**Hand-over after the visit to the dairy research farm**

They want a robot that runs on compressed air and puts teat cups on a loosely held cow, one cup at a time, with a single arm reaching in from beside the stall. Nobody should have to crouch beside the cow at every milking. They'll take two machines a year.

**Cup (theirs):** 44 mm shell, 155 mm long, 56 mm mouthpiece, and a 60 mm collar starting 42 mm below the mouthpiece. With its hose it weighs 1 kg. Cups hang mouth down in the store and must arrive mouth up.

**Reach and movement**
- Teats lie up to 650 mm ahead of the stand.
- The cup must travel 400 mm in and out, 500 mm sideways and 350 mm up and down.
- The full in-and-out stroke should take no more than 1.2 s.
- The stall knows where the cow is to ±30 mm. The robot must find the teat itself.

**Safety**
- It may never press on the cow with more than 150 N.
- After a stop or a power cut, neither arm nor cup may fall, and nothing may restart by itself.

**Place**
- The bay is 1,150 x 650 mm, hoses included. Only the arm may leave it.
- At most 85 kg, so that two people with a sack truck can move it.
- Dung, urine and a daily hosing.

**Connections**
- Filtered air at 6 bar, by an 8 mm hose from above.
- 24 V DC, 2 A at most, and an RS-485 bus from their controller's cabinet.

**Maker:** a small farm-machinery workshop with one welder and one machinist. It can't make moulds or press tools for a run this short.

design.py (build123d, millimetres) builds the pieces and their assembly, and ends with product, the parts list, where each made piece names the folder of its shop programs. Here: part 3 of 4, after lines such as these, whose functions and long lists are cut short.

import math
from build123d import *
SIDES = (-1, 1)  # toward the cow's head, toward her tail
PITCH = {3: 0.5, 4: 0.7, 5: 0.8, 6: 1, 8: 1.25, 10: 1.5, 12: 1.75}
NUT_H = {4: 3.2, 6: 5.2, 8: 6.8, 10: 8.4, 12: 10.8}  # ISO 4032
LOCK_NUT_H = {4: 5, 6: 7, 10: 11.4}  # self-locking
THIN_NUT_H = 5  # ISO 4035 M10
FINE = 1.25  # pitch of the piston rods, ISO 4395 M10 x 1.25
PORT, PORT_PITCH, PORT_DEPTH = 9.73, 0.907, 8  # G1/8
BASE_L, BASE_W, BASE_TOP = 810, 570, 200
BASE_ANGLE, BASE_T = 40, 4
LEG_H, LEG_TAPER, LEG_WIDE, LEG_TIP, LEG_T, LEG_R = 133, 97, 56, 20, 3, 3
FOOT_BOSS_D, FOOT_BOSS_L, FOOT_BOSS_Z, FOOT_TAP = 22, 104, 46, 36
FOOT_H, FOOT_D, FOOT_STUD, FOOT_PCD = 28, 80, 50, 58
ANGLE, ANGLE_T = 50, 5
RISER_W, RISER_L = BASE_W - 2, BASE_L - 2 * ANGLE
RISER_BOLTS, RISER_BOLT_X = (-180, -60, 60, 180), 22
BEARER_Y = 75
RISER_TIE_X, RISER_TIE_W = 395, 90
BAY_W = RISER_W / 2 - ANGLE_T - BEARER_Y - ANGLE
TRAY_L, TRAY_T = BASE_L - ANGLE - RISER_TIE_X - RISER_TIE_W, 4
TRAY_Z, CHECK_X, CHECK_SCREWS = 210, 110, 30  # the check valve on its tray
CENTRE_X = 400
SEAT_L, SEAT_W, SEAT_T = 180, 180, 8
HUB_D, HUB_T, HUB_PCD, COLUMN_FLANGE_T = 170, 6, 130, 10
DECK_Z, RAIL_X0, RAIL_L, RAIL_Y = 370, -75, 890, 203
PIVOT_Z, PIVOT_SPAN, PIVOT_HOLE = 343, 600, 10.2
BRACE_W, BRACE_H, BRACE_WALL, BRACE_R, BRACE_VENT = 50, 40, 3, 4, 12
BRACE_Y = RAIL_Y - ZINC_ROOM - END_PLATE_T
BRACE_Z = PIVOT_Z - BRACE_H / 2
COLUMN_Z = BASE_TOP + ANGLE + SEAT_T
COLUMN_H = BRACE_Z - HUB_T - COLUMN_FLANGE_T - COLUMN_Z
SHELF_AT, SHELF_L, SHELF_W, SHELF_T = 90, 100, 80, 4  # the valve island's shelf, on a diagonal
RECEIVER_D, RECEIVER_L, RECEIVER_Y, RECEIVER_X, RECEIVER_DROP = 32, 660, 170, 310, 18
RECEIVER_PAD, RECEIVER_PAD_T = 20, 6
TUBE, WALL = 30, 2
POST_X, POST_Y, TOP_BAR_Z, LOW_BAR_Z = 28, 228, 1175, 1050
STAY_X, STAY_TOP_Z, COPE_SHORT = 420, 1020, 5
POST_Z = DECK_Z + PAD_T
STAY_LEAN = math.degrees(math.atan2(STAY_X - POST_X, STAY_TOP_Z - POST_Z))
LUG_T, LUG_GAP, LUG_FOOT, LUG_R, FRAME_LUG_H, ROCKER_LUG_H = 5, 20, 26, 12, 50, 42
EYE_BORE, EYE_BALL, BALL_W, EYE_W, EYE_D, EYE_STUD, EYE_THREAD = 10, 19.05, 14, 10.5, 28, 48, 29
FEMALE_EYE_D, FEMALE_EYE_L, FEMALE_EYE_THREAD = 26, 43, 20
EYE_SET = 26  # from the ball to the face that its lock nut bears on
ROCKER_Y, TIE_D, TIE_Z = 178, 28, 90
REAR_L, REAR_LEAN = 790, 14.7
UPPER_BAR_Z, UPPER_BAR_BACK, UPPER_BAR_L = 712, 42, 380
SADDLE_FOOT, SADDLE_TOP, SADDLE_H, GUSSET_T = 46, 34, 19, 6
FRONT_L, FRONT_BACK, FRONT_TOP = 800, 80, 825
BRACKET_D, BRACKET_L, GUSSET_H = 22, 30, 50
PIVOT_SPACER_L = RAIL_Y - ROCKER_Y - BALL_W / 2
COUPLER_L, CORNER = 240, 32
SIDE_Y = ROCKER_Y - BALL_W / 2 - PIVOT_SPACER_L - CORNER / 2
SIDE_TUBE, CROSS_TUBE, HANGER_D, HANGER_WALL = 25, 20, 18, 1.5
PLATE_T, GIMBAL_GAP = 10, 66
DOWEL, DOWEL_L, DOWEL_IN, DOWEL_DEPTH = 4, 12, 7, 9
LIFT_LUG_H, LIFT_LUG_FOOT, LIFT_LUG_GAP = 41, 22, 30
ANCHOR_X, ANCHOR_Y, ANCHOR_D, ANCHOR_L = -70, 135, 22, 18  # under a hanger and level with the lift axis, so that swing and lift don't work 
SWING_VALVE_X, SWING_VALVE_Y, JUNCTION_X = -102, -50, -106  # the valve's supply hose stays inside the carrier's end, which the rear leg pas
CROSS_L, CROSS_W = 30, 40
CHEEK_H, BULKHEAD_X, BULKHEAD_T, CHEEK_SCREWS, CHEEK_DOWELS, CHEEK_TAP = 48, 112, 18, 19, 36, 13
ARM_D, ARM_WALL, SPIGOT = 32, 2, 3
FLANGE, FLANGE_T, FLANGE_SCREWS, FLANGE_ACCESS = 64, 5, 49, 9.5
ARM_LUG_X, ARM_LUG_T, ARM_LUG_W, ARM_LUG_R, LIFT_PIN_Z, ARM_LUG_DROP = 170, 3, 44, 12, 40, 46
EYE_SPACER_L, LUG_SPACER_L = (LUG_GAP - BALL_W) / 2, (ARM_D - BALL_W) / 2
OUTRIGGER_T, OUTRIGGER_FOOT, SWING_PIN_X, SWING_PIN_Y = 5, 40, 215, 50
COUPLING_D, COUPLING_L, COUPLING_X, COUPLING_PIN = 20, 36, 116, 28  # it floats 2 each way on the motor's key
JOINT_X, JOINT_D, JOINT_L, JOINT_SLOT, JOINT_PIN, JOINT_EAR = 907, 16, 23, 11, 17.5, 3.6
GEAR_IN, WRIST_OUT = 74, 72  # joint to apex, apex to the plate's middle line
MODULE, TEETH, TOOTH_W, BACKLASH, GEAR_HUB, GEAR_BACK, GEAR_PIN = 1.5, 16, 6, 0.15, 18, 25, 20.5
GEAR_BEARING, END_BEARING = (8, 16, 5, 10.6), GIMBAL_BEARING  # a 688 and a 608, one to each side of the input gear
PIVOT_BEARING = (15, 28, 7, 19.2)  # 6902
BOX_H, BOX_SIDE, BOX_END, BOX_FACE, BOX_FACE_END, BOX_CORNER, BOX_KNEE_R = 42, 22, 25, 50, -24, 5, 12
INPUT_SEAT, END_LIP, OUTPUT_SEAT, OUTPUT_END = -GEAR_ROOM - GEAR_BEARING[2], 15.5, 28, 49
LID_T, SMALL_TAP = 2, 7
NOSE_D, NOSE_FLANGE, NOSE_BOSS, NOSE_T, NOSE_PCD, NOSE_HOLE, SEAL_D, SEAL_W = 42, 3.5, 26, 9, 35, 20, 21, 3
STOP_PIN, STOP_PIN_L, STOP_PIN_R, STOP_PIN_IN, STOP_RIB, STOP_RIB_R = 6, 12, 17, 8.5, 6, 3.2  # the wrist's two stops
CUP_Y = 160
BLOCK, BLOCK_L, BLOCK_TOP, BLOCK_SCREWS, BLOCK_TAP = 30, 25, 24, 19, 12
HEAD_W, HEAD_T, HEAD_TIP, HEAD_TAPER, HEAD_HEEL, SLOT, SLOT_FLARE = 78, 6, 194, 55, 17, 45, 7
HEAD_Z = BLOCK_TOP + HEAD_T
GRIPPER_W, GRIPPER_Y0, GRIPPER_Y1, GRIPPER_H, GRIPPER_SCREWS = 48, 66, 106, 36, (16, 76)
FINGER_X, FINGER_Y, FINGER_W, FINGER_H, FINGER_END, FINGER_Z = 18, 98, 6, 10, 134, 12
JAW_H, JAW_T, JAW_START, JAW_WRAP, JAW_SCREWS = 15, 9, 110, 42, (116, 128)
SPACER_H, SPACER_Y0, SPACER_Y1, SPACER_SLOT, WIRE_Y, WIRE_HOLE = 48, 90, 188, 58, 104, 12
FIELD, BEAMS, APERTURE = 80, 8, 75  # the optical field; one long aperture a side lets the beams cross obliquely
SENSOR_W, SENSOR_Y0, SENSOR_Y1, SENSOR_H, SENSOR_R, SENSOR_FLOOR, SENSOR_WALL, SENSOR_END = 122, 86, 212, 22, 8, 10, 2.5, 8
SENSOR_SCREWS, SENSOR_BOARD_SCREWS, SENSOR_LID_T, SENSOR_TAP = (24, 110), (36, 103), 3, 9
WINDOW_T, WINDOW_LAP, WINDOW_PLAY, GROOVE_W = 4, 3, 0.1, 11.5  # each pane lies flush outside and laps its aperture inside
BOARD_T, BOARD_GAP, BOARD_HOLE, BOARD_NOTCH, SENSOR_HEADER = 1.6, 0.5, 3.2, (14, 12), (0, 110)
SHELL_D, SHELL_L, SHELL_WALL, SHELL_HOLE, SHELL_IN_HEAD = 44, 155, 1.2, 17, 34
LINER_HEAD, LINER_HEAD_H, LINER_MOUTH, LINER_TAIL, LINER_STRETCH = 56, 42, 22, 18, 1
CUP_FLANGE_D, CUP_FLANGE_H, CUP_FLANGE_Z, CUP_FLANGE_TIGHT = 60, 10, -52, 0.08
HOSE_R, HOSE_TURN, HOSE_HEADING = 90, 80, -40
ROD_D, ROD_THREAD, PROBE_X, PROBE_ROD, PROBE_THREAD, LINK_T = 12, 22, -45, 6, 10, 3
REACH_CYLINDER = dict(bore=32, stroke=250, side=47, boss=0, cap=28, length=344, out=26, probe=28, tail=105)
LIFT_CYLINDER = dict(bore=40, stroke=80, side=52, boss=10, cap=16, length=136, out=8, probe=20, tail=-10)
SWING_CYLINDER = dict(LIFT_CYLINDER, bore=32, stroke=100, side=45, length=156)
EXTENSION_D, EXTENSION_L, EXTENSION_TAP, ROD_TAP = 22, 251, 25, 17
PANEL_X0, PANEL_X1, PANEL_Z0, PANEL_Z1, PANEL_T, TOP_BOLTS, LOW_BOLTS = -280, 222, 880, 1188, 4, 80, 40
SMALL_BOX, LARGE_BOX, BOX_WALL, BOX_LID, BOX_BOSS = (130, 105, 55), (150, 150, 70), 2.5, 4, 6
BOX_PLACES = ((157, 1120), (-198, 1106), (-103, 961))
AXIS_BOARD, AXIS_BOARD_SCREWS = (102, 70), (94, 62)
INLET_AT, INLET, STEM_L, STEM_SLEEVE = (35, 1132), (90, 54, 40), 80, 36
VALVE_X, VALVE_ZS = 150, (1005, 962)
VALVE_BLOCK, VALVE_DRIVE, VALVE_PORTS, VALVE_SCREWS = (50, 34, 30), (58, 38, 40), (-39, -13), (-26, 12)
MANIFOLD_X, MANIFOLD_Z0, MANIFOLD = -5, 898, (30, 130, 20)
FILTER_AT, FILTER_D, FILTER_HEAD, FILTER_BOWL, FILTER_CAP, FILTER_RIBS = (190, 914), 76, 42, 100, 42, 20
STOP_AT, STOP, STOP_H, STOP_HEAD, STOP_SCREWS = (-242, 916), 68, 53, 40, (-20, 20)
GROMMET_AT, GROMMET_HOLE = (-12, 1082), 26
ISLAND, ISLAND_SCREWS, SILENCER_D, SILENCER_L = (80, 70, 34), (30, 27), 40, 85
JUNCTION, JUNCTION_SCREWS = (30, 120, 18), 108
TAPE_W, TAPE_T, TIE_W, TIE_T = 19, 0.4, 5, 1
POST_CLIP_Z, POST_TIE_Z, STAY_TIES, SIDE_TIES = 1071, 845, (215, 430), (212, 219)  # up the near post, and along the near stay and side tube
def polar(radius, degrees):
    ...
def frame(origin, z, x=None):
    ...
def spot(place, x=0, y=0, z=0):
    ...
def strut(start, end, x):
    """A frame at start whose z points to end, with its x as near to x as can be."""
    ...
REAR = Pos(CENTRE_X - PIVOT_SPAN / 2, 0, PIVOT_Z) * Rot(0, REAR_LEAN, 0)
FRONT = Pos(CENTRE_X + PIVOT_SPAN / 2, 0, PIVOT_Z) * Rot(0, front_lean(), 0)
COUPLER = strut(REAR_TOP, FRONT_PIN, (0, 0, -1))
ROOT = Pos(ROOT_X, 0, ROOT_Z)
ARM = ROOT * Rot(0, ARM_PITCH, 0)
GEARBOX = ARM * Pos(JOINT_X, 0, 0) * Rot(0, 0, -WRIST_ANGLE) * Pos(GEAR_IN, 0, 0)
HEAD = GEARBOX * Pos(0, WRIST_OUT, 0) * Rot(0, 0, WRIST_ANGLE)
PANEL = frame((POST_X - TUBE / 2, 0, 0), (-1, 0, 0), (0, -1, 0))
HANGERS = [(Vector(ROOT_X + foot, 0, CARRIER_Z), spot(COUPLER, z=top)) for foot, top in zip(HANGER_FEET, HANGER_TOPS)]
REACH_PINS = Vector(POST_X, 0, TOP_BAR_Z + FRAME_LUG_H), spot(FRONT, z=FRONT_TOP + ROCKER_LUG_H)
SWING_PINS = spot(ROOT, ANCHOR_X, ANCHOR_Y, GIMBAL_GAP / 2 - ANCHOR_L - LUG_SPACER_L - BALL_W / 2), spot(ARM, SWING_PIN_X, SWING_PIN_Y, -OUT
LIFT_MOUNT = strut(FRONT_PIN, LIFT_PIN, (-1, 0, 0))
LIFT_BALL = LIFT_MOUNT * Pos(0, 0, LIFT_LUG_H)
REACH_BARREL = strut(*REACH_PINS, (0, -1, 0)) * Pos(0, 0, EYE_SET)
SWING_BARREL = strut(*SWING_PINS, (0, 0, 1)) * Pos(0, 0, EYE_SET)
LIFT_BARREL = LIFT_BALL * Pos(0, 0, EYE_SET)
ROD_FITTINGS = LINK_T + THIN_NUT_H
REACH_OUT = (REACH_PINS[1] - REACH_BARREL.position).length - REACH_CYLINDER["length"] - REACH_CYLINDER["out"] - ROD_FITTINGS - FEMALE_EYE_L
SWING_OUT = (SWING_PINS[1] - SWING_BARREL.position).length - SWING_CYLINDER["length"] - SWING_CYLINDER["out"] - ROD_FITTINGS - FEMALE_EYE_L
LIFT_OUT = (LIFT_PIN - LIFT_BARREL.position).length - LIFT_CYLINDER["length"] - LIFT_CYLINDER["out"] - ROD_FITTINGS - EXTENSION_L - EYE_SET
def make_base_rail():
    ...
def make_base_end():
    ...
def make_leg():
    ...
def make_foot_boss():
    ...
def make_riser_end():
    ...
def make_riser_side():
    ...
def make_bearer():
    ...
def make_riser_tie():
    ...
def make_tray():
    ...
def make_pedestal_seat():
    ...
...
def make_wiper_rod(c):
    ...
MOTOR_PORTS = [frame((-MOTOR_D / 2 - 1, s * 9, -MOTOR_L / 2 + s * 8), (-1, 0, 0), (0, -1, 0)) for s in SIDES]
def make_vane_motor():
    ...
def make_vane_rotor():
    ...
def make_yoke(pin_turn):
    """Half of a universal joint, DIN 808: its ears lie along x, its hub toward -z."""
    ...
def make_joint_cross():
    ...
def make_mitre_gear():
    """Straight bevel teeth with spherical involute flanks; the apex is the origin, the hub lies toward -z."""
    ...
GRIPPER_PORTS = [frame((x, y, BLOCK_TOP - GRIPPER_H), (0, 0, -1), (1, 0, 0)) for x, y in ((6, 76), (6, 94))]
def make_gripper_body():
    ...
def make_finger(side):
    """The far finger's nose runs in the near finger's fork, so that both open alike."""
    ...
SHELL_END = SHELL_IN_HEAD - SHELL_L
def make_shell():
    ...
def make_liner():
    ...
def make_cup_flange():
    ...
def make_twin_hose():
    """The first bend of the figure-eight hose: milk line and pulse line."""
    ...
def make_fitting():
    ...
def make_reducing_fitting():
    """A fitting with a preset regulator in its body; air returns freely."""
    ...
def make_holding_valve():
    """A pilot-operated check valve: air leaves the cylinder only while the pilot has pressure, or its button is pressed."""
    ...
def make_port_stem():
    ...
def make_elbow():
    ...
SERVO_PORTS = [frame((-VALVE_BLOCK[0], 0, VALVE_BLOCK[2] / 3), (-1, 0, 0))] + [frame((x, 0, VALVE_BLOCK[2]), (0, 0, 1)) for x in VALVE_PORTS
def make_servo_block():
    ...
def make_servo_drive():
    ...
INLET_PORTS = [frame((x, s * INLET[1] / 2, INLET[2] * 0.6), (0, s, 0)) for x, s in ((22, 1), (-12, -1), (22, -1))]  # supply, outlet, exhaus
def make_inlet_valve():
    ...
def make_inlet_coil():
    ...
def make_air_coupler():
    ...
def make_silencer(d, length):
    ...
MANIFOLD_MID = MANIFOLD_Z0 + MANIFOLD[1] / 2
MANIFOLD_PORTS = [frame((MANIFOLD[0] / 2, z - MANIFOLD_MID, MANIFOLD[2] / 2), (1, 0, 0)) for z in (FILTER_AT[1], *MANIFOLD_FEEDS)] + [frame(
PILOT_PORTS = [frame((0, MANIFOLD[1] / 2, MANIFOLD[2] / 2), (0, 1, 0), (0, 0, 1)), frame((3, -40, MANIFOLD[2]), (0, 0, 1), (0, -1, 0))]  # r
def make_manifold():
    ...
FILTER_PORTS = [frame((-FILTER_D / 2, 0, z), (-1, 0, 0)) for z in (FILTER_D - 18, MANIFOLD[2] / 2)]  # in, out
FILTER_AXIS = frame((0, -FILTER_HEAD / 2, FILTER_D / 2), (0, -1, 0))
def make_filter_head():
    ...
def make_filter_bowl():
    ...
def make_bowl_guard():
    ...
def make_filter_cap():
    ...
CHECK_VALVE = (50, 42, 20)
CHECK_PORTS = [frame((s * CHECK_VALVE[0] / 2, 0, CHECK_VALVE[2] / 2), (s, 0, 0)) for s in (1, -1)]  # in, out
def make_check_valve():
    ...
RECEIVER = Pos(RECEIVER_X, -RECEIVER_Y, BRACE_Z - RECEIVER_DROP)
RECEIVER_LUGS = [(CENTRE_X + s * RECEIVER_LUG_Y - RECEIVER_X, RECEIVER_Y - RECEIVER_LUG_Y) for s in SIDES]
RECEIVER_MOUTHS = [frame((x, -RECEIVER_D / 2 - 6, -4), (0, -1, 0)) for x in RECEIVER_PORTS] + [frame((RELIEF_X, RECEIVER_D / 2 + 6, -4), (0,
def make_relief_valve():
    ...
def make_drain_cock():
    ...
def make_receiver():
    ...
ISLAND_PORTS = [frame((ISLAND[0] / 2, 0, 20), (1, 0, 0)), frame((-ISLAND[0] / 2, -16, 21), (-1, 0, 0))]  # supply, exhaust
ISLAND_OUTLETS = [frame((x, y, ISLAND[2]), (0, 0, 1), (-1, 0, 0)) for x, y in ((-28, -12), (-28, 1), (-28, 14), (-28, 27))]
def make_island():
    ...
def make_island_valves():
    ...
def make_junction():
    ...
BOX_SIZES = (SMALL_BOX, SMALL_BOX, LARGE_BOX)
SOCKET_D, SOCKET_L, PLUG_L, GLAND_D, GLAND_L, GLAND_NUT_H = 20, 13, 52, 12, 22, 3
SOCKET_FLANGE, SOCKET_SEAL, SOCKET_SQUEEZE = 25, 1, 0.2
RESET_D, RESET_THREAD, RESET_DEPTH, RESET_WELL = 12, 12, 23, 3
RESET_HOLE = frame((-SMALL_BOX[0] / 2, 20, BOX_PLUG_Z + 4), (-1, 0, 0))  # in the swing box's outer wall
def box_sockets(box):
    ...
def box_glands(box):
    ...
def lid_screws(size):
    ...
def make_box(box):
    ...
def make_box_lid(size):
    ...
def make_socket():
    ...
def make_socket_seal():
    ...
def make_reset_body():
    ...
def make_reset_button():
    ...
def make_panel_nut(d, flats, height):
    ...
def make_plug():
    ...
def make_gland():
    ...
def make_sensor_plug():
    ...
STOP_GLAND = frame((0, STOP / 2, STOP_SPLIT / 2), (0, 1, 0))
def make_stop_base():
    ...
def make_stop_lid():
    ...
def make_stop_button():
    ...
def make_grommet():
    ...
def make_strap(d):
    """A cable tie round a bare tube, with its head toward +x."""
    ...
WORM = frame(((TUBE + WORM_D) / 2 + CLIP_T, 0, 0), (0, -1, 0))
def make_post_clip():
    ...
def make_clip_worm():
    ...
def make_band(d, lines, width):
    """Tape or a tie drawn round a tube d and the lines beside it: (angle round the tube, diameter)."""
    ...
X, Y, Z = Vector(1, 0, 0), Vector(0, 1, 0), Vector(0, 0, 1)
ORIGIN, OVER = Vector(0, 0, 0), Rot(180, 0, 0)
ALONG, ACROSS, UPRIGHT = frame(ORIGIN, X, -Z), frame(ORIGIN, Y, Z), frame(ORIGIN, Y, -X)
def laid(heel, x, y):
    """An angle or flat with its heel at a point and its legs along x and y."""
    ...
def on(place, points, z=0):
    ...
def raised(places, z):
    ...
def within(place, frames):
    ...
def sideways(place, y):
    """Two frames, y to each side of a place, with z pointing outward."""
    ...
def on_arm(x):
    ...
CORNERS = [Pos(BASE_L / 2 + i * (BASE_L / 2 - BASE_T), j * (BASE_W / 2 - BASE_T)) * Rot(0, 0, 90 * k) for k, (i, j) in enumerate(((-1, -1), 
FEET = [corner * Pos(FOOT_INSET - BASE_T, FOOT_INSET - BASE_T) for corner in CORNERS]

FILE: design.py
RISER_FIXINGS = [Pos(x, y) for x in (RISER_BOLT_X, BASE_L - RISER_BOLT_X) for y in RISER_BOLTS]
TRAY = Pos(RISER_TIE_X + RISER_TIE_W, ANGLE_T + (BAY_W - RISER_W) / 2, TRAY_Z)
CHECK = TRAY * Pos(CHECK_X, 0, TRAY_T)
DIAGONALS = [laid((CENTRE_X, 0, PIVOT_Z), Vector(polar(1, turn - 90)), -Z) for turn in (45, -45, 135)]
SHELF = Pos(CENTRE_X, 0, BRACE_Z + BRACE_H) * Pos(*polar(SHELF_AT, -45))
VALVE_ISLAND = SHELF * Pos(0, 0, SHELF_T)
PAD_FIXINGS = [Pos(x, s * POST_Y) for s in SIDES for x in PAD_HOLES]
LOWER_PIVOTS = sideways(REAR, ROCKER_Y) + sideways(FRONT, ROCKER_Y)
UPPER_PIVOTS = sideways(COUPLER, ROCKER_Y) + sideways(COUPLER * Pos(0, 0, COUPLER_L), ROCKER_Y)
ROCKER_EYES = [place * Pos(x, s * ROCKER_Y, z) * turn for place, x, z, turn in ((REAR, 0, 0, OVER), (REAR, 0, REAR_L, Pos()), (FRONT, 0, 0, OVER), (FRONT, -FRONT_BACK, FRONT_L, Pos())) for s in SIDES]

# Reach, swing and lift cylinders
BARRELS = [REACH_BARREL, SWING_BARREL, LIFT_BARREL]
CYLINDERS = [REACH_CYLINDER, SWING_CYLINDER, LIFT_CYLINDER]
RODS = [barrel * Pos(0, 0, out) for barrel, out in zip(BARRELS, (REACH_OUT, SWING_OUT, LIFT_OUT))]
LINKS = [rod * Pos(0, 0, shoulder(c)) for rod, c in zip(RODS, CYLINDERS)]
CYLINDER_PORTS = [barrel * port for barrel, c in zip(BARRELS, CYLINDERS) for port in cylinder_ports(c)]
HOLDS = [CYLINDER_PORTS[0] * Rot(0, 0, -90), CYLINDER_PORTS[5] * Rot(0, 0, 90)]  # the two ports behind which the air bears the weight
EXTENSION = LINKS[2] * Pos(0, 0, ROD_FITTINGS)
TOP_EYE = LIFT_BALL * OVER
MALE_EYES = ROCKER_EYES + [barrel * Pos(0, 0, -EYE_SET) * Rot(0, 0, 90) * OVER for barrel in BARRELS[:2]] + [EXTENSION * Pos(0, 0, EXTENSION_L + EYE_SET)]
FEMALE_EYES = [link * Pos(0, 0, ROD_FITTINGS + FEMALE_EYE_L) * Rot(0, 0, 90) for link in LINKS[:2]]
LUG_PINS = [Pos(REACH_PINS[0]), Pos(REACH_PINS[1])]
ANCHOR = ROOT * Pos(ANCHOR_X, ANCHOR_Y, GIMBAL_GAP / 2) * OVER
OUTRIGGER = ARM * Pos(SWING_PIN_X, 0, -OUTRIGGER_T / 2)
SWING_PIN, LIFT_EYE = OUTRIGGER * Pos(0, SWING_PIN_Y, 0), ARM * Pos(ARM_LUG_X, 0, LIFT_PIN_Z)
LIFT_FORKS = [sideways(LIFT_EYE, ARM_D / 2 + ARM_LUG_T), sideways(LIFT_BALL, LIFT_LUG_GAP / 2 + LUG_T)]

# Gimbal, wrist and head
GIMBAL_SEATS = raised(within(ROOT, TRUNNIONS), (GIMBAL_GAP - CROSS_W) / 2)
CHEEKS = sideways(ARM, GIMBAL_GAP / 2)
BULKHEAD = on_arm(BULKHEAD_X)
INPUT, OUTPUT = GEARBOX * frame(ORIGIN, X, Z), GEARBOX * frame(ORIGIN, Y, Z)
INPUT_SEATS, PIVOT_SEATS = [INPUT * Pos(0, 0, z) for z in (INPUT_SEAT, END_LIP)], [OUTPUT * Pos(0, 0, z) for z in OUTPUT_BEARINGS]
PIVOT_BLOCK = GEARBOX * Pos(0, WRIST_OUT, 0)
UNIVERSAL = GEARBOX * Pos(-GEAR_IN, 0, 0)
PLATE, SENSOR = HEAD * Pos(0, 0, HEAD_Z), HEAD * Pos(0, 0, HEAD_Z + SPACER_H)
CUP = PLATE * Pos(0, CUP_Y, 0)
JAWS = [HEAD * Pos(0, 0, FINGER_Z) * Rot(0, turn, 0) for turn in (0, 180)]

# Rear panel and valves
GEAR = PANEL * Pos(0, 0, PANEL_T)
BOXES = on(GEAR, BOX_PLACES)
BOARDS = raised(BOXES, BOX_WALL + BOX_BOSS)
SOCKETS = [BOXES[k] * f for k in range(3) for f in box_sockets(k)]
STOP_STATION, INLET_VALVE, FILTER, AIR_RAIL = on(GEAR, (STOP_AT, INLET_AT, FILTER_AT, (MANIFOLD_X, MANIFOLD_MID)))
GLANDS = [BOXES[k] * f for k in range(3) for f in box_glands(k)] + [STOP_STATION * STOP_GLAND]
SERVOS = on(GEAR, [(VALVE_X, z) for z in VALVE_ZS]) + [ROOT * frame((SWING_VALVE_X, SWING_VALVE_Y, GIMBAL_GAP / 2), -Z, Y)]
JUNCTION_BOX = ROOT * Pos(JUNCTION_X, 0, GIMBAL_GAP / 2 + PLATE_T)
SERVO_FITTINGS = [servo * port for servo in SERVOS for port in SERVO_PORTS]
RAIL_FITTINGS, FILTER_FITTINGS, INLET_MOUTHS = within(AIR_RAIL, MANIFOLD_PORTS), within(FILTER, FILTER_PORTS), within(INLET_VALVE, INLET_PORTS)
CHECK_FITTINGS, RECEIVER_FITTINGS, ISLAND_MOUTHS = within(CHECK, CHECK_PORTS), within(RECEIVER, RECEIVER_MOUTHS), within(VALVE_ISLAND, ISLAND_PORTS)
STEM_ENDS, RESET = raised(INLET_MOUTHS[1:], STEM_L), BOXES[1] * RESET_HOLE
ELBOWS = within(VALVE_ISLAND, ISLAND_OUTLETS) + within(BULKHEAD, MOTOR_PORTS) + within(HEAD, GRIPPER_PORTS) + within(AIR_RAIL, PILOT_PORTS)

# Tubes that carry lines: the tube's frame, its diameter, the lines (angle round it, diameter), and where they are taped
NEAR_LEG = REAR * Pos(0, -ROCKER_Y, 0), TUBE, [(60, 6), (82, 6), (104, 6), (122, 4)], (281, 463, 590)
FAR_LEG = REAR * Pos(0, ROCKER_Y, 0), TUBE, [(-110, 6)], (314, 590)
FAR_POST = Pos(POST_X, POST_Y, 0), TUBE, [(-110, 6)], (663,)
NEAR_HANGER, FAR_HANGER = [(strut(*[end + s * SIDE_Y * Y for end in HANGERS[0]], X), HANGER_D, [(-110 * s, 6)], tapes) for s, tapes in zip(SIDES, ((68, 220, 349), (220, 349)))]
ARM_LINES = on_arm(0), ARM_D, [(208, 4), (224, 4), (262, 5)], (242, 550, 800)
CROSS_LINE = COUPLER * frame(ORIGIN, -Y, X), CROSS_TUBE, [(0, 4)], (-36, 90)
NEAR_POST, NEAR_STAY = Pos(POST_X, -POST_Y, 0), Pos(STAY_X, -POST_Y, POST_Z) * Rot(0, -STAY_LEAN, 0)
SILENCER_SMALL = 14, 34


def tapes(run):
    return [run[0] * Pos(0, 0, z) for z in run[3]]


def band(run, width=TAPE_W):
    return make_band(run[1], run[2], width)


if __name__ == "__main__":

    def each(places, piece):
        return [place * piece for place in places]

    def lock_nut(d):
        return make_nut(d, NUT_H[d], LOCK_NUT_H[d])

    assembly = Compound(children=[
        *each([laid((BASE_L / 2, s * BASE_W / 2, BASE_TOP), -s * Y, -Z) for s in SIDES], make_base_rail()),  # Base rail
        *each([laid((BASE_L / 2 + s * BASE_L / 2, 0, BASE_TOP), -s * X, -Z) for s in SIDES], make_base_end()),  # Base end
        *each(raised(CORNERS, BASE_TOP - BASE_T - LEG_H), make_leg()),  # Leg
        *each(raised(FEET, FOOT_BOSS_Z), make_foot_boss()),  # Foot boss
        *each(raised(FEET, FOOT_H), make_foot_stud()),  # Foot stud
        *each(raised(FEET, FOOT_H), make_foot_pad()),  # Foot pad
        *each(raised(FEET, FOOT_BOSS_Z - NUT_H[12]), make_nut(12, NUT_H[12])),  # Foot nut
        *each([laid((BASE_L / 2 + s * RISER_L / 2, 0, BASE_TOP), s * X, Z) for s in SIDES], make_riser_end()),  # Riser end
        *each([laid((BASE_L / 2, s * RISER_W / 2, BASE_TOP), Z, -s * Y) for s in SIDES], make_riser_side()),  # Riser side
        *each([laid((BASE_L / 2, s * BEARER_Y, BASE_TOP + ANGLE), s * Y, -Z) for s in SIDES], make_bearer()),  # Bearer
        *each([laid((RISER_TIE_X, s * (BEARER_Y + ANGLE + BAY_W / 2), BASE_TOP + ANGLE), X, -Z) for s in SIDES], make_riser_tie()),  # Riser tie
        TRAY * make_tray(),  # Tray-1
        Pos(CENTRE_X, 0, COLUMN_Z - SEAT_T) * make_pedestal_seat(),  # Pedestal seat-1
        Pos(CENTRE_X, 0, COLUMN_Z) * make_column(),  # Column-1
        Pos(CENTRE_X, 0, COLUMN_Z + COLUMN_H) * make_column_flange(),  # Column flange-1
        *each(raised(RISER_FIXINGS, BASE_TOP + ANGLE_T), make_bolt(8, 20)),  # Riser bolt
        *each(raised(RISER_FIXINGS, BASE_TOP - BASE_T - NUT_H[8]), make_nut(8, NUT_H[8])),  # Riser nut
        Pos(CENTRE_X, 0, BRACE_Z - HUB_T) * make_hub(),  # Hub-1
        DIAGONALS[0] * make_long_brace(),  # Long brace-1
        *each(DIAGONALS[1:], make_short_brace()),  # Short brace
        *each(on(RECEIVER, RECEIVER_LUGS, RECEIVER_DROP - RECEIVER_PAD_T), make_receiver_pad()),  # Receiver pad

        *each([frame((CENTRE_X, j * BRACE_Y, PIVOT_Z), j * Y, i * X) for j in SIDES for i in SIDES], make_end_plate()),  # End plate
        SHELF * make_shelf(),  # Shelf-1
        *each(on(Pos(CENTRE_X, 0, BRACE_Z), [polar(HUB_PCD / 2, 90 * k) for k in range(4)]), make_bolt(10, 16)),  # Hub bolt
        laid((RAIL_X0, -RAIL_Y, DECK_Z), -Y, -Z) * make_near_rail(),  # Near rail-1
        laid((RAIL_X0, RAIL_Y, DECK_Z), Y, -Z) * make_far_rail(),  # Far rail-1
        laid((RAIL_X0, 0, DECK_Z), X, -Z) * make_rear_tie(),  # Rear tie-1
        laid((RAIL_X0 + RAIL_L - ANGLE, 0, DECK_Z), X, -Z) * make_front_tie(),  # Front tie-1
        *each([frame((x, s * (RAIL_Y + ANGLE_T), PIVOT_Z), s * Y, X) for s in SIDES for x in BRACE_HOLES], make_bolt(8, 16)),  # Brace bolt
        *each([frame((POST_X, s * POST_Y, POST_Z), Z, -s * Y) for s in SIDES], make_post()),  # Post
        frame((POST_X, 0, TOP_BAR_Z), Y, -Z) * make_top_bar(),  # Top bar-1
        Pos(POST_X, 0, LOW_BAR_Z) * ACROSS * make_low_bar(),  # Low bar-1
        *each([Pos(STAY_X, s * POST_Y, POST_Z) * Rot(0, -STAY_LEAN, 0) for s in SIDES], make_stay()),  # Stay
        *each([Pos(x, s * POST_Y, DECK_Z) for x in (POST_X, STAY_X) for s in SIDES], make_pad()),  # Pad
        *each([Pos(POST_X, y, TOP_BAR_Z) * UPRIGHT for y in (-LUG_GAP / 2 - LUG_T, LUG_GAP / 2)], make_frame_lug()),  # Frame lug
        *each([place * OVER for place in raised(PAD_FIXINGS, DECK_Z - ANGLE_T)], make_bolt(8, 20)),  # Pad bolt
        *each(raised(PAD_FIXINGS, POST_Z), make_nut(8, NUT_H[8])),  # Pad nut
        *each([REAR * Pos(0, s * ROCKER_Y, LEG_START) for s in SIDES], make_rear_leg()),  # Rear leg
        *each([FRONT * frame((0, s * ROCKER_Y, 0), Z, -s * Y) for s in SIDES], make_front_leg()),  # Front leg
        *each([rocker * Pos(0, 0, TIE_Z) * ACROSS for rocker in (REAR, FRONT)], make_rocker_tie()),  # Rocker tie
        *each([eye * Pos(0, 0, -EYE_SET) * OVER for eye in ROCKER_EYES[:6]], make_leg_insert()),  # Leg insert
        REAR * Pos(-UPPER_BAR_BACK, -UPPER_BAR_L / 2, UPPER_BAR_Z) * ACROSS * make_upper_bar(),  # Upper bar-1
        *each([REAR * Pos(-TUBE / 2, s * ROCKER_Y - GUSSET_T / 2, UPPER_BAR_Z) * UPRIGHT for s in SIDES], make_saddle()),  # Saddle
        FRONT * frame((0, 0, FRONT_TOP), Y, -Z) * make_front_top_bar(),  # Front top bar-1
        *each([FRONT * Pos(-TUBE / 2, s * ROCKER_Y - GUSSET_T / 2, FRONT_L - EYE_SET - 2) * UPRIGHT for s in SIDES], make_gusset()),  # Gusset
        *each(raised(ROCKER_EYES[6:], -EYE_SET - BRACKET_L), make_bracket_boss()),  # Bracket boss
        *each([FRONT * Pos(0, y, FRONT_TOP) * UPRIGHT for y in (-LUG_GAP / 2 - LUG_T, LUG_GAP / 2)], make_rocker_lug()),  # Rocker lug
        *each(MALE_EYES, make_rod_end()),  # Rod end
        *each(raised(MALE_EYES + [TOP_EYE], -EYE_SET), make_nut(10, THIN_NUT_H)),  # Rod end nut
        *each(ROCKER_EYES + [LUG_PINS[0], Pos(SWING_PINS[0]) * Rot(90, 0, 0), LIFT_EYE], make_rod_end_ball()),  # Rod end ball
        *each(FEMALE_EYES, make_female_rod_end()),  # Rod eye
        *each([LUG_PINS[1], SWING_PIN * Pos(0, 0, -LUG_GAP / 2) * Rot(90, 0, 0)], make_rod_end_ball()),  # Rod eye ball
        *each([pivot * Pos(0, 0, RAIL_Y - ROCKER_Y) * OVER for pivot in LOWER_PIVOTS] + raised(UPPER_PIVOTS, -BALL_W / 2 - PIVOT_SPACER_L), make_pivot_spacer()),  # Pivot spacer
        *each(raised(LOWER_PIVOTS, RAIL_Y + ANGLE_T - ROCKER_Y), make_bolt(10, 50)),  # Pivot bolt
        *each([pivot * Pos(0, 0, -BALL_W / 2) * OVER for pivot in LOWER_PIVOTS], lock_nut(10)),  # Pivot nut
        *each(raised(UPPER_PIVOTS, BALL_W / 2), make_cap_screw(10, 50)),  # Pivot screw
        *each(raised(UPPER_PIVOTS, SIDE_Y - CORNER / 2 - ROCKER_Y), make_corner_block()),  # Corner block
        *each([COUPLER * Pos(0, s * SIDE_Y, CORNER / 2) for s in SIDES], make_side_tube()),  # Side tube
        COUPLER * Pos(0, CORNER / 2 - SIDE_Y, 0) * ACROSS * make_cross_tube(),  # Cross tube-1
        COUPLER * Pos(0, CORNER / 2 - SIDE_Y, COUPLER_L) * ACROSS * make_lift_bar(),  # Lift bar-1
        *each([Pos(HANGERS[0][0] + s * SIDE_Y * Y) * Rot(0, hanger_cuts(0)[1], 0) for s in SIDES], make_rear_hanger()),  # Rear hanger
        *each([Pos(HANGERS[1][0] + s * SIDE_Y * Y) * Rot(0, hanger_cuts(1)[1], 0) for s in SIDES], make_front_hanger()),  # Front hanger
        *each([LIFT_MOUNT * Pos(0, y, 0) * UPRIGHT for y in (-LIFT_LUG_GAP / 2 - LUG_T, LIFT_LUG_GAP / 2)], make_lift_lug()),  # Lift lug
        ROOT * Pos(0, 0, GIMBAL_GAP / 2) * make_carrier(),  # Carrier-1
        ANCHOR * make_anchor_post(),  # Anchor post-1
        ANCHOR * Pos(0, 0, ANCHOR_L + LUG_SPACER_L + BALL_W) * make_cap_screw(10, 40),  # Anchor screw-1
        ROOT * make_pillar(),  # Pillar-1
        ROOT * Pos(0, 0, -GIMBAL_GAP / 2 - PLATE_T) * make_jaw_plate(),  # Jaw plate-1
        *each([ROOT * frame((x, y, s * (GIMBAL_GAP / 2 + PLATE_T)), s * Z, X) for s in SIDES for x, y in PILLAR_SCREWS], make_cap_screw(6, 20)),  # Pillar screw
        *each([ROOT * frame((x, y, s * (GIMBAL_GAP / 2 - DOWEL_IN)), s * Z, X) for s in SIDES for x, y in PILLAR_DOWELS] + [place for cheek in CHEEKS for place in on(cheek, CHEEK_PINS, -DOWEL_IN)], make_dowel(DOWEL, DOWEL_L)),  # Dowel
        ROOT * make_gimbal_cross(),  # Gimbal cross-1
        *each(within(ROOT, TRUNNIONS), make_trunnion()),  # Trunnion
        *each(GIMBAL_SEATS, make_gimbal_ring(inner=True)),  # Gimbal inner ring
        *each(GIMBAL_SEATS, make_gimbal_ring(inner=False)),  # Gimbal outer ring
        *each([cheek * Pos(0, 0, PLATE_T) * OVER for cheek in CHEEKS], make_cheek()),  # Cheek
        *each([place for cheek in CHEEKS for place in on(cheek, CHEEK_HOLES, PLATE_T)], make_cap_screw(6, 20)),  # Cheek screw
        BULKHEAD * make_bulkhead(),  # Bulkhead-1
        BULKHEAD * make_vane_motor(),  # Vane motor-1
        BULKHEAD * make_vane_rotor(),  # Vane rotor-1
        *each(on(BULKHEAD, MOTOR_HOLES, BULKHEAD_T - MOTOR_SCREW_SINK), make_cap_screw(5, 20)),  # Motor screw
        on_arm(ARM_START) * make_arm_tube(),  # Arm tube-1
        on_arm(BULKHEAD_FACE) * make_arm_flange(),  # Arm flange-1
        *each(on(on_arm(BULKHEAD_FACE), corners(FLANGE_SCREWS, FLANGE_SCREWS), FLANGE_T), make_cap_screw(5, 16)),  # Flange screw
        *each([ARM * Pos(ARM_LUG_X, y, 0) * UPRIGHT for y in (-ARM_D / 2 - ARM_LUG_T, ARM_D / 2)], make_arm_lug()),  # Arm lug
        OUTRIGGER * make_outrigger(),  # Outrigger-1
        on_arm(COUPLING_X) * Rot(0, 0, 90) * make_coupling(),  # Coupling-1
        on_arm(0) * make_drive_shaft(),  # Drive shaft-1
        on_arm(ARM_END) * make_bush(),  # Bush-1
        on_arm(JOINT_X) * make_yoke(0),  # Driving yoke-1
        UNIVERSAL * frame(ORIGIN, X, Z) * make_joint_cross(),  # Joint cross-1
        UNIVERSAL * frame(ORIGIN, -X, Y) * make_yoke(90),  # Driven yoke-1
        GEARBOX * make_gearbox(),  # Gearbox-1
        GEARBOX * SET_SCREW * make_set_screw(6, 6),  # Set screw-1
        *each(within(GEARBOX, KEY_SEATS), make_set_screw(5, 8)),  # Key screw
        *each(within(GEARBOX, DRIFT_HOLES), make_set_screw(5, 5)),  # Drift plug
        INPUT_SEATS[0] * make_inner_ring(*GEAR_BEARING),  # Gear inner ring-1
        INPUT_SEATS[0] * make_outer_ring(*GEAR_BEARING),  # Gear outer ring-1
        INPUT_SEATS[1] * make_inner_ring(*END_BEARING),  # End inner ring-1
        INPUT_SEATS[1] * make_outer_ring(*END_BEARING),  # End outer ring-1
        *each(PIVOT_SEATS, make_inner_ring(*PIVOT_BEARING)),  # Pivot inner ring
        *each(PIVOT_SEATS, make_outer_ring(*PIVOT_BEARING)),  # Pivot outer ring
        INPUT * make_input_shaft(),  # Input shaft-1
        OUTPUT * make_output_shaft(),  # Output shaft-1
        *each([INPUT, OUTPUT * OVER], make_mitre_gear()),  # Mitre gear
        *each([ARM * Pos(x, 0, 0) for x in DRIVE_SHAFT[2]] + on(GEARBOX, [(x, 0) for x in INPUT_SHAFT[2]] + [(0, GEAR_PIN)]), make_spring_pin(16)),  # Spring pin
        GEARBOX * Pos(0, 0, BOX_H / 2) * make_gearbox_lid(),  # Gearbox lid-1
        *each(on(GEARBOX, LID_SCREWS, BOX_H / 2 + LID_T), make_button_screw(3, 8)),  # Lid screw
        GEARBOX * INPUT_FACE * make_end_cover(),  # End cover-1
        *each(on(GEARBOX * INPUT_FACE, COVER_HOLES, LID_T), make_button_screw(3, 8)),  # Cover screw
        GEARBOX * OUTPUT_FACE * make_nose_cap(),  # Nose cap-1
        GEARBOX * OUTPUT_FACE * Pos(0, 0, NOSE_T - SEAL_W) * make_shaft_seal(),  # Shaft seal-1
        *each(on(GEARBOX * OUTPUT_FACE, NOSE_SCREWS, NOSE_FLANGE), make_button_screw(3, 8)),  # Nose screw
        PIVOT_BLOCK * make_pivot_block(),  # Pivot block-1
        PIVOT_BLOCK * ALONG * make_spring_pin(BLOCK),  # Block pin-1
        PIVOT_BLOCK * STOP_PIN_SEAT * Pos(0, 0, -STOP_PIN_IN) * make_dowel(STOP_PIN, STOP_PIN_L),  # Stop pin-1
        PLATE * Pos(0, 0, -HEAD_T) * make_base_plate(),  # Base plate-1
        *each(on(PLATE, BLOCK_HOLES), make_sunk_screw(5, 16)),  # Block screw
        HEAD * make_gripper_body(),  # Gripper body-1
        HEAD * make_finger(1),  # Nose finger-1
        HEAD * make_finger(-1),  # Fork finger-1
        *each(on(PLATE, pair(*GRIPPER_SCREWS)), make_sunk_screw(4, 12)),  # Gripper screw
        *each(JAWS, make_jaw()),  # Jaw
        *each([jaw * Pos(0, CUP_Y, 0) for jaw in JAWS], make_jaw_pad()),  # Jaw pad
        *each([jaw * frame((SHELL_D / 2 + JAW_T - JAW_SCREW_SINK, y, 0), X) for jaw in JAWS for y in JAW_SCREWS], make_cap_screw(3, 12)),  # Jaw screw
        PLATE * make_sensor_spacer(),  # Sensor spacer-1
        PLATE * SENSOR_SOCKET * make_sensor_plug(),  # Sensor plug-1
        SENSOR * make_sensor_housing(),  # Sensor housing-1
        *each(on(SENSOR, pair(*SENSOR_SCREWS), SENSOR_FLOOR - SENSOR_SCREW_SINK), make_cap_screw(4, 60)),  # Sensor screw
        *each([SENSOR * frame((s * (FIELD / 2 + WINDOW_T), CUP_Y, SENSOR_H), -s * X, s * Y) for s in SIDES], make_window()),  # Window
        SENSOR * Pos(0, 0, SENSOR_FLOOR) * make_sensor_board(),  # Sensor board-1
        *each(on(SENSOR, pair(*SENSOR_BOARD_SCREWS), SENSOR_FLOOR + BOARD_T), make_button_screw(3, 8)),  # Sensor board screw
        SENSOR * Pos(0, 0, SENSOR_H) * make_sensor_lid(),  # Sensor lid-1
        *each(on(SENSOR, SENSOR_LID_SCREWS, SENSOR_H + SENSOR_LID_T), make_button_screw(3, 10)),  # Sensor lid screw
        CUP * make_shell(),  # Cup shell-1
        CUP * make_liner(),  # Liner-1
        CUP * Pos(0, 0, CUP_FLANGE_Z) * make_cup_flange(),  # Cup flange-1
        CUP * Pos(0, 0, SHELL_END - LINER_TAIL) * Rot(0, 0, HOSE_HEADING) * make_twin_hose(),  # Twin hose-1
        REACH_BARREL * make_barrel(REACH_CYLINDER),  # Reach barrel-1
        RODS[0] * make_piston_rod(REACH_CYLINDER),  # Reach rod-1
        REACH_BARREL * make_transducer(REACH_CYLINDER),  # Reach transducer-1
        RODS[0] * make_wiper_rod(REACH_CYLINDER),  # Reach wiper-1
        SWING_BARREL * make_barrel(SWING_CYLINDER),  # Swing barrel-1
        RODS[1] * make_piston_rod(SWING_CYLINDER),  # Swing rod-1
        SWING_BARREL * make_transducer(SWING_CYLINDER),  # Swing transducer-1
        RODS[1] * make_wiper_rod(SWING_CYLINDER),  # Swing wiper-1
        LIFT_BARREL * make_barrel(LIFT_CYLINDER),  # Lift barrel-1
        RODS[2] * make_piston_rod(LIFT_CYLINDER),  # Lift rod-1
        LIFT_BARREL * make_transducer(LIFT_CYLINDER),  # Lift transducer-1
        RODS[2] * make_wiper_rod(LIFT_CYLINDER),  # Lift wiper-1
        *each([barrel * f * Pos(0, 0, 4) for barrel, c in zip(BARRELS, CYLINDERS) for f in probe_screws(c)], make_cap_screw(4, 10)),  # Transducer screw
        *each(LINKS, make_link_plate()),  # Link plate
        *each(raised(LINKS, LINK_T), make_nut(10, THIN_NUT_H)),  # Rod nut
        *each([link * Pos(PROBE_X, 0, LINK_T) for link in LINKS], lock_nut(4)),  # Wiper nut
        EXTENSION * make_extension_rod(),  # Extension rod-1
        TOP_EYE * make_top_eye(),  # Top eye-1
        TOP_EYE * make_top_eye_ball(),  # Top eye ball-1
        *each([place for pin in LUG_PINS for place in sideways(pin, BALL_W / 2)] + [SWING_PIN * OVER], make_eye_spacer()),  # Eye spacer
        *each([place * OVER for place in sideways(LIFT_EYE, ARM_D / 2)] + [ANCHOR * Pos(0, 0, ANCHOR_L)], make_lug_spacer()),  # Lug spacer
        *each([sideways(pin, LUG_GAP / 2 + LUG_T)[0] for pin in LUG_PINS], make_bolt(10, 45)),  # Reach pin
        SWING_PIN * Pos(0, 0, OUTRIGGER_T) * make_bolt(10, 35),  # Swing pin-1
        *each([fork[0] for fork in LIFT_FORKS], make_bolt(10, 55)),  # Lift pin
        *each([sideways(pin, LUG_GAP / 2 + LUG_T)[1] for pin in LUG_PINS] + [SWING_PIN * OVER * Pos(0, 0, EYE_SPACER_L + BALL_W)] + [fork[1] for fork in LIFT_FORKS], lock_nut(10)),  # Pin nut
        PANEL * make_panel(),  # Panel-1
        *each(on(GEAR, PANEL_FIXINGS), make_bolt(6, 16)),  # Panel bolt
        *each(on(PANEL, PANEL_FIXINGS), make_panel_boss()),  # Panel boss
        PANEL * Pos(*GROMMET_AT) * make_grommet(),  # Grommet-1
        BOXES[0] * make_box(0),  # Reach box-1
        BOXES[1] * make_box(1),  # Swing box-1
        BOXES[2] * make_box(2),  # Main box-1
        *each(raised(BOXES[:2], SMALL_BOX[2] - BOX_LID), make_box_lid(SMALL_BOX)),  # Small box lid
        BOXES[2] * Pos(0, 0, LARGE_BOX[2] - BOX_LID) * make_box_lid(LARGE_BOX),  # Main box lid-1
        *each([place for box, size in zip(BOXES, BOX_SIZES) for place in on(box, lid_screws(size), size[2])], make_sunk_screw(4, 12)),  # Box lid screw
        *each(on(GEAR, BOX_FIXINGS, BOX_WALL), make_cap_screw(4, 8)),  # Box screw
        *each(BOARDS, make_axis_board()),  # Axis board
        *each([place for board in BOARDS for place in on(board, corners(*AXIS_BOARD_SCREWS), BOARD_T)], make_button_screw(3, 6)),  # Board screw
        *each(SOCKETS, make_socket()),  # Socket
        *each(raised(SOCKETS, -BOX_WALL - SOCKET_SEAL), make_socket_seal()),  # Socket seal
        *each(SOCKETS, make_panel_nut(SOCKET_D, 23, 2.5)),  # Socket nut
        *each(SOCKETS, make_plug()),  # Plug
        *each(GLANDS, make_gland()),  # Gland
        *each(raised(GLANDS[:-1], -BOX_WALL - GLAND_NUT_H), make_panel_nut(GLAND_D, 15, GLAND_NUT_H)),  # Gland nut
        RESET * make_reset_body(),  # Reset body-1
        RESET * make_reset_button(),  # Reset button-1
        RESET * Pos(0, 0, -BOX_WALL - GLAND_NUT_H) * make_panel_nut(RESET_D, 14, GLAND_NUT_H),  # Reset nut-1
        STOP_STATION * make_stop_base(),  # Stop base-1
        STOP_STATION * make_stop_lid(),  # Stop lid-1
        STOP_STATION * make_stop_button(),  # Stop button-1
        *each([place * OVER for place in on(PANEL, STOP_FIXINGS)], make_cap_screw(4, 12)),  # Stop screw
        INLET_VALVE * make_inlet_valve(),  # Inlet valve-1
        INLET_VALVE * make_inlet_coil(),  # Inlet coil-1
        *each(on(GEAR, INLET_FIXINGS, INLET[2]), make_cap_screw(4, 45)),  # Inlet screw
        INLET_MOUTHS[0] * make_air_coupler(),  # Air coupler-1
        *each(INLET_MOUTHS[1:], make_port_stem()),  # Port stem
        STEM_ENDS[1] * make_silencer(*SILENCER_SMALL),  # Dump silencer-1
        FILTER * make_filter_head(),  # Filter head-1
        FILTER * FILTER_AXIS * make_filter_bowl(),  # Filter bowl-1
        FILTER * FILTER_AXIS * make_bowl_guard(),  # Bowl guard-1
        FILTER * FILTER_AXIS * Pos(0, 0, FILTER_BOWL) * make_filter_cap(),  # Filter cap-1
        *each([place * OVER for place in on(PANEL, FILTER_FIXINGS)], make_cap_screw(5, 12)),  # Filter screw
        AIR_RAIL * make_manifold(),  # Manifold-1
        *each(on(GEAR, MANIFOLD_FIXINGS, MANIFOLD[2]), make_cap_screw(4, 25)),  # Manifold screw
        *each(SERVOS, make_servo_block()),  # Servo valve
        *each(SERVOS, make_servo_drive()),  # Servo drive
        *each([servo * Pos(VALVE_SCREWS[0], s * VALVE_SCREWS[1], VALVE_BLOCK[2]) for servo in SERVOS for s in SIDES], make_cap_screw(4, 35)),  # Valve screw
        JUNCTION_BOX * make_junction(),  # Junction box-1
        *each(on(JUNCTION_BOX, [(0, y) for _, y in JUNCTION_FIXINGS], JUNCTION[2]), make_cap_screw(4, 25)),  # Junction screw
        CHECK * make_check_valve(),  # Check valve-1
        *each(on(CHECK, diagonal((0, 0), 0, CHECK_SCREWS / 2), CHECK_VALVE[2]), make_cap_screw(4, 25)),  # Check screw
        RECEIVER * make_receiver(),  # Receiver-1
        *each([place * OVER for place in on(RECEIVER, RECEIVER_LUGS, RECEIVER_DROP - RECEIVER_PAD_T - 3)], make_cap_screw(5, 8)),  # Receiver screw
        RECEIVER_FITTINGS[2] * make_relief_valve(),  # Relief valve-1
        RECEIVER_FITTINGS[3] * make_drain_cock(),  # Drain cock-1
        VALVE_ISLAND * make_island(),  # Valve island-1
        VALVE_ISLAND * make_island_valves(),  # Island valves-1
        *each(on(VALVE_ISLAND, diagonal((0, 0), *ISLAND_SCREWS), ISLAND[2]), make_cap_screw(4, 40)),  # Island screw
        ISLAND_MOUTHS[1] * make_silencer(SILENCER_D, SILENCER_L),  # Island silencer-1
        *each(CYLINDER_PORTS[1:5], make_fitting()),  # Cylinder fitting
        *each(HOLDS, make_holding_valve()),  # Holding valve

        *each(SERVO_FITTINGS[:2] + SERVO_FITTINGS[3:], make_fitting()),  # Valve fitting
        SERVO_FITTINGS[2] * make_reducing_fitting(),  # Reducing fitting-1
        *each(RAIL_FITTINGS + FILTER_FITTINGS + STEM_ENDS[:1] + CHECK_FITTINGS + RECEIVER_FITTINGS[:2] + ISLAND_MOUTHS[:1], make_fitting()),  # Supply fitting
        *each(ELBOWS, make_elbow()),  # Elbow
        *each(tapes(NEAR_LEG), band(NEAR_LEG)),  # Hose tape
        *each(tapes(FAR_LEG) + tapes(FAR_POST), band(FAR_LEG)),  # Cable tape
        *each(tapes(NEAR_HANGER) + [place * OVER for place in tapes(FAR_HANGER)], band(NEAR_HANGER)),  # Hanger tape
        *each(tapes(ARM_LINES), band(ARM_LINES, TIE_W)),  # Arm tie
        *each(tapes(CROSS_LINE), band(CROSS_LINE)),  # Cross tape
        NEAR_POST * Pos(0, 0, POST_CLIP_Z) * make_post_clip(),  # Post clip-1
        NEAR_POST * Pos(0, 0, POST_CLIP_Z) * WORM * make_clip_worm(),  # Clip worm-1
        NEAR_POST * Pos(0, 0, POST_TIE_Z) * make_strap(TUBE),  # Post tie-1
        *each([NEAR_STAY * Pos(0, 0, z) * Rot(0, 0, 180) for z in STAY_TIES], make_strap(TUBE)),  # Stay tie
        *each([COUPLER * Pos(0, -SIDE_Y, z) * Rot(0, 0, 180) for z in SIDE_TIES], make_strap(SIDE_TUBE)),  # Side tie
    ])

    def made(material, finish, *names):
        return {name: {"folder": name.lower().replace(" ", "_"), "material": material, "finish": finish} for name in names}

    def standard(**kinds):
        return {name.replace("_", " "): {"bought": kind} for name, kind in kinds.items()}

    def bought(kind, material, finish, grams, *threads, **words):
        return {"bought": kind, "material": material, "finish": finish, "grams": grams, **({"threads": [t for group in threads for t in group]} if threads else {}), **words}

    def thread(male, d, places, length, pitch=None):
        """Threads that run from each place against its z."""
        return [{"male": male, "d": d, "pitch": pitch or PITCH[d], "from": spot(place), "to": spot(place, z=-length)} for place in places]

    def ports(places):
        return thread(False, PORT, places, PORT_DEPTH, PORT_PITCH)

    def at_z(*heights):
        return [Pos(0, 0, z) for z in heights]

    def cylinder(name, kind, c, grams):
        barrel = thread(False, 10, [OVER], EYE_STUD - EYE_SET + 2), ports(cylinder_ports(c)), thread(False, 4, probe_screws(c), 8)
        return {
            f"{name} barrel": bought(kind, ALLOY, "aluminium", grams[0], *barrel),
            f"{name} rod": bought(kind, STAINLESS, "chrome", grams[1], thread(True, 10, at_z(shoulder(c) + ROD_THREAD), ROD_THREAD, FINE)),
        }

    def transducer(name, c, grams):
        kind = f"sealed linear potentiometer, {c['stroke']} mm stroke, 5 kOhm, IP65"
        return {
            f"{name} transducer": bought(kind, ALLOY, "dark grey paint" if c["tail"] > 0 else "aluminium", grams[0]),
            f"{name} wiper": bought(kind, STAINLESS, "chrome", grams[1], thread(True, 4, [Pos(PROBE_X, 0, shoulder(c) + PROBE_THREAD)], PROBE_THREAD)),
        }

    def enclosure(box):
        size = BOX_SIZES[box]
        threads = thread(False, 3, on(Pos(), corners(*AXIS_BOARD_SCREWS), BOX_WALL + BOX_BOSS), BOX_BOSS), thread(False, 4, on(Pos(), lid_screws(size), size[2] - BOX_LID), 12)
        return bought("die-cast box %d x %d x %d, IP65" % size, CAST, "black paint", 470 if box == 2 else 270, *threads)

    STEEL, ALLOY, STAINLESS, SHAFTING, ACETAL, CAST = "mild steel S235", "aluminium 6061-T6", "stainless steel 304", "stainless steel 303", "acetal (POM)", "aluminium A380"
    NIPPLE = thread(True, PORT, at_z(0), 6, PORT_PITCH)
    MALE_EYE, FEMALE_EYE = "rod end M10, male, right-hand, bore 10, 14 kN", "rod end M10 x 1.25, female, bore 10, 14 kN"
    WIDE_EYE, SEALED_608 = "high-misalignment rod end M10, male, bore 10, 32 degrees each way, 14 kN", "stainless ball bearing 608-2RS C3, 8 x 22 x 7"
    FOOT, CARDAN = "bolt-down levelling foot M12 x 50, captive ball, steel base 80 with two 9 mm holes, 450 kg, 2 kN pull", "universal joint DIN 808, 16 x 46, bore 8, 45 degrees, 8 N m"
    VANE, GRIPPER = "semi-rotary vane actuator, 190 degrees, 3 N m at 3.5 bar, keyed shaft, two end switches", "angular gripper actuator, air cylinder 32 bore, double acting"
    SERVO, DUMP = "proportional 5/3 valve G1/8, 350 l/min, differential input -5 to +5 V, closed at 0 V and when off, 24 V 0.3 A", "preset 3.5 bar regulator and soft-start 3/2 dump valve G1/8, 24 V 2 W, exhausts when off"
    FILTER_UNIT, ISLAND_UNIT, STOP_UNIT = "air filter G1/8, 5 micron, with bowl guard and drain", "valve island, a 5/3 closed-centre and a detented 5/2 valve, with exhaust throttles and hand overrides, four coils 24 V 1 W", "boxed stop button, latching 40 mm mushroom head, 2 NC, 24 V 3 A"
    RESET_UNIT, CLIP = "panel push button 12 mm, momentary, flush, 2 A, IP65", "worm-drive clip 25 to 40, 9 wide"
    FITTING = bought("push-in pneumatic fitting G1/8, 6 mm tube, straight, 10 bar", "brass C360", "nickel", 14, NIPPLE)
    TAPE = bought("PVC tape 19 mm", "PVC", "#2f7fa6 plastic", 1, flexible=True)

    # Screws without a lock nut go in with threadlocker, but with sealant where they touch ABS or PC, which threadlocker cracks.
    # The gearbox is greased; its covers and plugs, and the sensor's panes, lid, housing and spacer, are bedded on sealant, which has no thickness here
    pieces = {
        **made(STEEL, "zinc steel", "Base rail", "Base end", "Leg", "Foot boss", "Riser end", "Riser side", "Bearer", "Riser tie", "Tray", "Pedestal seat", "Column", "Column flange"),
        **made(STEEL, "zinc steel", "Hub", "Long brace", "Short brace", "Receiver pad", "End plate", "Shelf", "Near rail", "Far rail", "Rear tie", "Front tie"),
        **made(STEEL, "#e6eae2 paint", "Post", "Top bar", "Low bar", "Stay", "Pad", "Frame lug", "Panel boss"),
        **made(ALLOY, "#e6eae2 paint", "Rear leg", "Front leg", "Rocker tie", "Leg insert", "Upper bar", "Saddle", "Front top bar", "Gusset", "Bracket boss", "Rocker lug"),
        **made(ALLOY, "#e6eae2 paint", "Corner block", "Side tube", "Cross tube", "Lift bar", "Rear hanger", "Front hanger", "Lift lug", "Carrier", "Anchor post"),
        **made(ALLOY, "aluminium", "Pillar", "Jaw plate", "Gimbal cross", "Cheek", "Bulkhead", "Nose cap", "Pivot block", "Base plate", "Extension rod"),
        **made(ALLOY, "#e6eae2 paint", "Gearbox", "Gearbox lid", "End cover"),
        **made(ALLOY, "dark grey paint", "Panel"),
        **made(STAINLESS, "stainless steel", "Arm tube", "Arm flange", "Arm lug", "Outrigger", "Link plate", "Drive shaft"),
        **made(SHAFTING, "stainless steel", "Pivot spacer", "Eye spacer", "Lug spacer", "Trunnion", "Coupling", "Input shaft", "Output shaft"),
        **made(ACETAL, "white plastic", "Bush"),
        **made("ABS", "white plastic", "Jaw", "Sensor spacer", "Sensor housing", "Sensor lid"),
        **made("rubber NBR", "black rubber", "Jaw pad"),
        **made("acrylic", "clear", "Window"),
        **made("FR4", "green plastic", "Axis board", "Sensor board"),
        **standard(
            Foot_nut="ISO4032 M12", Riser_bolt="ISO4017 M8x20", Riser_nut="ISO4032 M8", Hub_bolt="ISO4017 M10x16", Brace_bolt="ISO4017 M8x16", Pad_bolt="ISO4017 M8x20", Pad_nut="ISO4032 M8",
            Rod_end_nut="ISO4035 M10", Pivot_bolt="ISO4017 M10x50", Pivot_nut="ISO7040 M10", Pivot_screw="ISO4762 M10x50", Anchor_screw="ISO4762 M10x40",
            Pillar_screw="ISO4762 M6x20", Dowel="ISO2338 4x12", End_inner_ring="BEARING 608", End_outer_ring="BEARING 608", Cheek_screw="ISO4762 M6x20", Motor_screw="ISO4762 M5x20",
            Flange_screw="ISO4762 M5x16", Set_screw="ISO4026 M6x6", Gear_inner_ring="BEARING 688", Gear_outer_ring="BEARING 688", Lid_screw="ISO7380 M3x8", Cover_screw="ISO7380 M3x8",
            Key_screw="ISO4026 M5x8", Drift_plug="ISO4026 M5x5", Stop_pin="ISO2338 6x12", Pivot_inner_ring="BEARING 6902", Pivot_outer_ring="BEARING 6902",
            Nose_screw="ISO7380 M3x8", Block_screw="ISO10642 M5x16", Gripper_screw="ISO10642 M4x12", Jaw_screw="ISO4762 M3x12", Sensor_screw="ISO4762 M4x60", Sensor_board_screw="ISO7380 M3x8",
            Sensor_lid_screw="ISO7380 M3x10", Transducer_screw="ISO4762 M4x10", Rod_nut="ISO4035 M10x1.25", Wiper_nut="ISO10511 M4", Reach_pin="ISO4017 M10x45", Swing_pin="ISO4017 M10x35",
            Lift_pin="ISO4017 M10x55", Pin_nut="ISO7040 M10", Panel_bolt="ISO4017 M6x16", Box_lid_screw="ISO10642 M4x12",
            Board_screw="ISO7380 M3x6", Gland="GLAND M12", Inlet_screw="ISO4762 M4x45", Filter_screw="ISO4762 M5x12", Manifold_screw="ISO4762 M4x25", Valve_screw="ISO4762 M4x35",
            Junction_screw="ISO4762 M4x25", Check_screw="ISO4762 M4x25", Receiver_screw="ISO4762 M5x8", Island_screw="ISO4762 M4x40", Stop_screw="ISO4762 M4x12",
        ),
        "Foot stud": bought(FOOT, STEEL, "zinc steel", 72, thread(True, 12, at_z(FOOT_STUD), FOOT_STUD)),
        "Foot pad": bought(FOOT, STEEL, "zinc steel", 205),
        "Rod end": bought(MALE_EYE, STAINLESS, "stainless steel", 37, thread(True, 10, at_z(EYE_THREAD - EYE_STUD), EYE_THREAD)),
        "Rod end ball": bought(MALE_EYE, "bearing steel 100Cr6", "chrome", 17),
        "Rod eye": bought(FEMALE_EYE, STAINLESS, "stainless steel", 55, thread(False, 10, [Pos(0, 0, -FEMALE_EYE_L) * OVER], FEMALE_EYE_THREAD, FINE)),
        "Rod eye ball": bought(FEMALE_EYE, "bearing steel 100Cr6", "chrome", 17),
        "Top eye": bought(WIDE_EYE, STAINLESS, "stainless steel", 47, thread(True, 10, at_z(EYE_THREAD - EYE_STUD), EYE_THREAD)),
        "Top eye ball": bought(WIDE_EYE, "bearing steel 100Cr6", "chrome", 45),
        "Gimbal inner ring": bought(SEALED_608, "stainless steel 420", "stainless steel", 4),
        "Gimbal outer ring": bought(SEALED_608, "stainless steel 420", "stainless steel", 8),
        **cylinder("Reach", "profile air cylinder, 32 x 250, rear tapped M10, low friction, cushioned", REACH_CYLINDER, (850, 330)),
        **cylinder("Swing", "tie-rod air cylinder, 32 x 100, rear tapped M10, low friction, cushioned", SWING_CYLINDER, (380, 190)),
        **cylinder("Lift", "tie-rod air cylinder, 40 x 80, rear tapped M10, low friction, cushioned", LIFT_CYLINDER, (440, 190)),
        **transducer("Reach", REACH_CYLINDER, (300, 60)),
        **transducer("Swing", SWING_CYLINDER, (95, 30)),
        **transducer("Lift", LIFT_CYLINDER, (85, 25)),
        "Vane motor": bought(VANE, ALLOY, "aluminium", 430, thread(False, 5, on(Pos(), MOTOR_HOLES), 12), thread(False, 5, MOTOR_PORTS, 6)),
        "Vane rotor": bought(VANE, STAINLESS, "stainless steel", 120),
        "Driving yoke": bought(CARDAN, "alloy steel 42CrMo4", "blackened steel", 19),
        "Joint cross": bought(CARDAN, "alloy steel 42CrMo4", "steel", 4),
        "Driven yoke": bought(CARDAN, "alloy steel 42CrMo4", "blackened steel", 19),
        "Mitre gear": bought("mitre gear, module 1.5, 16 teeth, bore 8, hardened", "steel C45", "steel", 29),
        "Spring pin": bought("slotted spring pin ISO 8752 3 x 16, heavy duty, 6.32 kN", "spring steel", "blackened steel", 0.53, flexible=True),
        "Block pin": bought("slotted spring pin ISO 8752 3 x 30, heavy duty, 6.32 kN", "spring steel", "blackened steel", 1, flexible=True),
        "Shaft seal": bought("rotary shaft seal 15 x 21 x 3, NBR", "rubber NBR", "black rubber", 1.2),
        "Gripper body": bought(GRIPPER, ALLOY, "aluminium", 190, thread(False, 4, on(Pos(), pair(*GRIPPER_SCREWS), BLOCK_TOP), 9), thread(False, 5, GRIPPER_PORTS, 6)),
        **{name: bought(GRIPPER, STAINLESS, "stainless steel", 30, thread(False, 3, [frame((s * JAW_X, y, FINGER_Z), s * X) for y in JAW_SCREWS], FINGER_W)) for name, s in (("Nose finger", 1), ("Fork finger", -1))},
        "Sensor plug": bought("sealed 6-pole connector with M10 x 1 panel thread, IP67", "brass C360", "nickel", 38, thread(True, 10, at_z(0), 10, 1)),
        # The cup is the milking plant's and comes with its collar on, which a dairy wouldn't find in a catalogue
        "Cup shell": bought("teat cup shell 44 x 155", STAINLESS, "stainless steel", 200, prop=True),
        "Liner": bought("teat cup liner, 22 mouth", "rubber NBR", "black rubber", 85, prop=True),
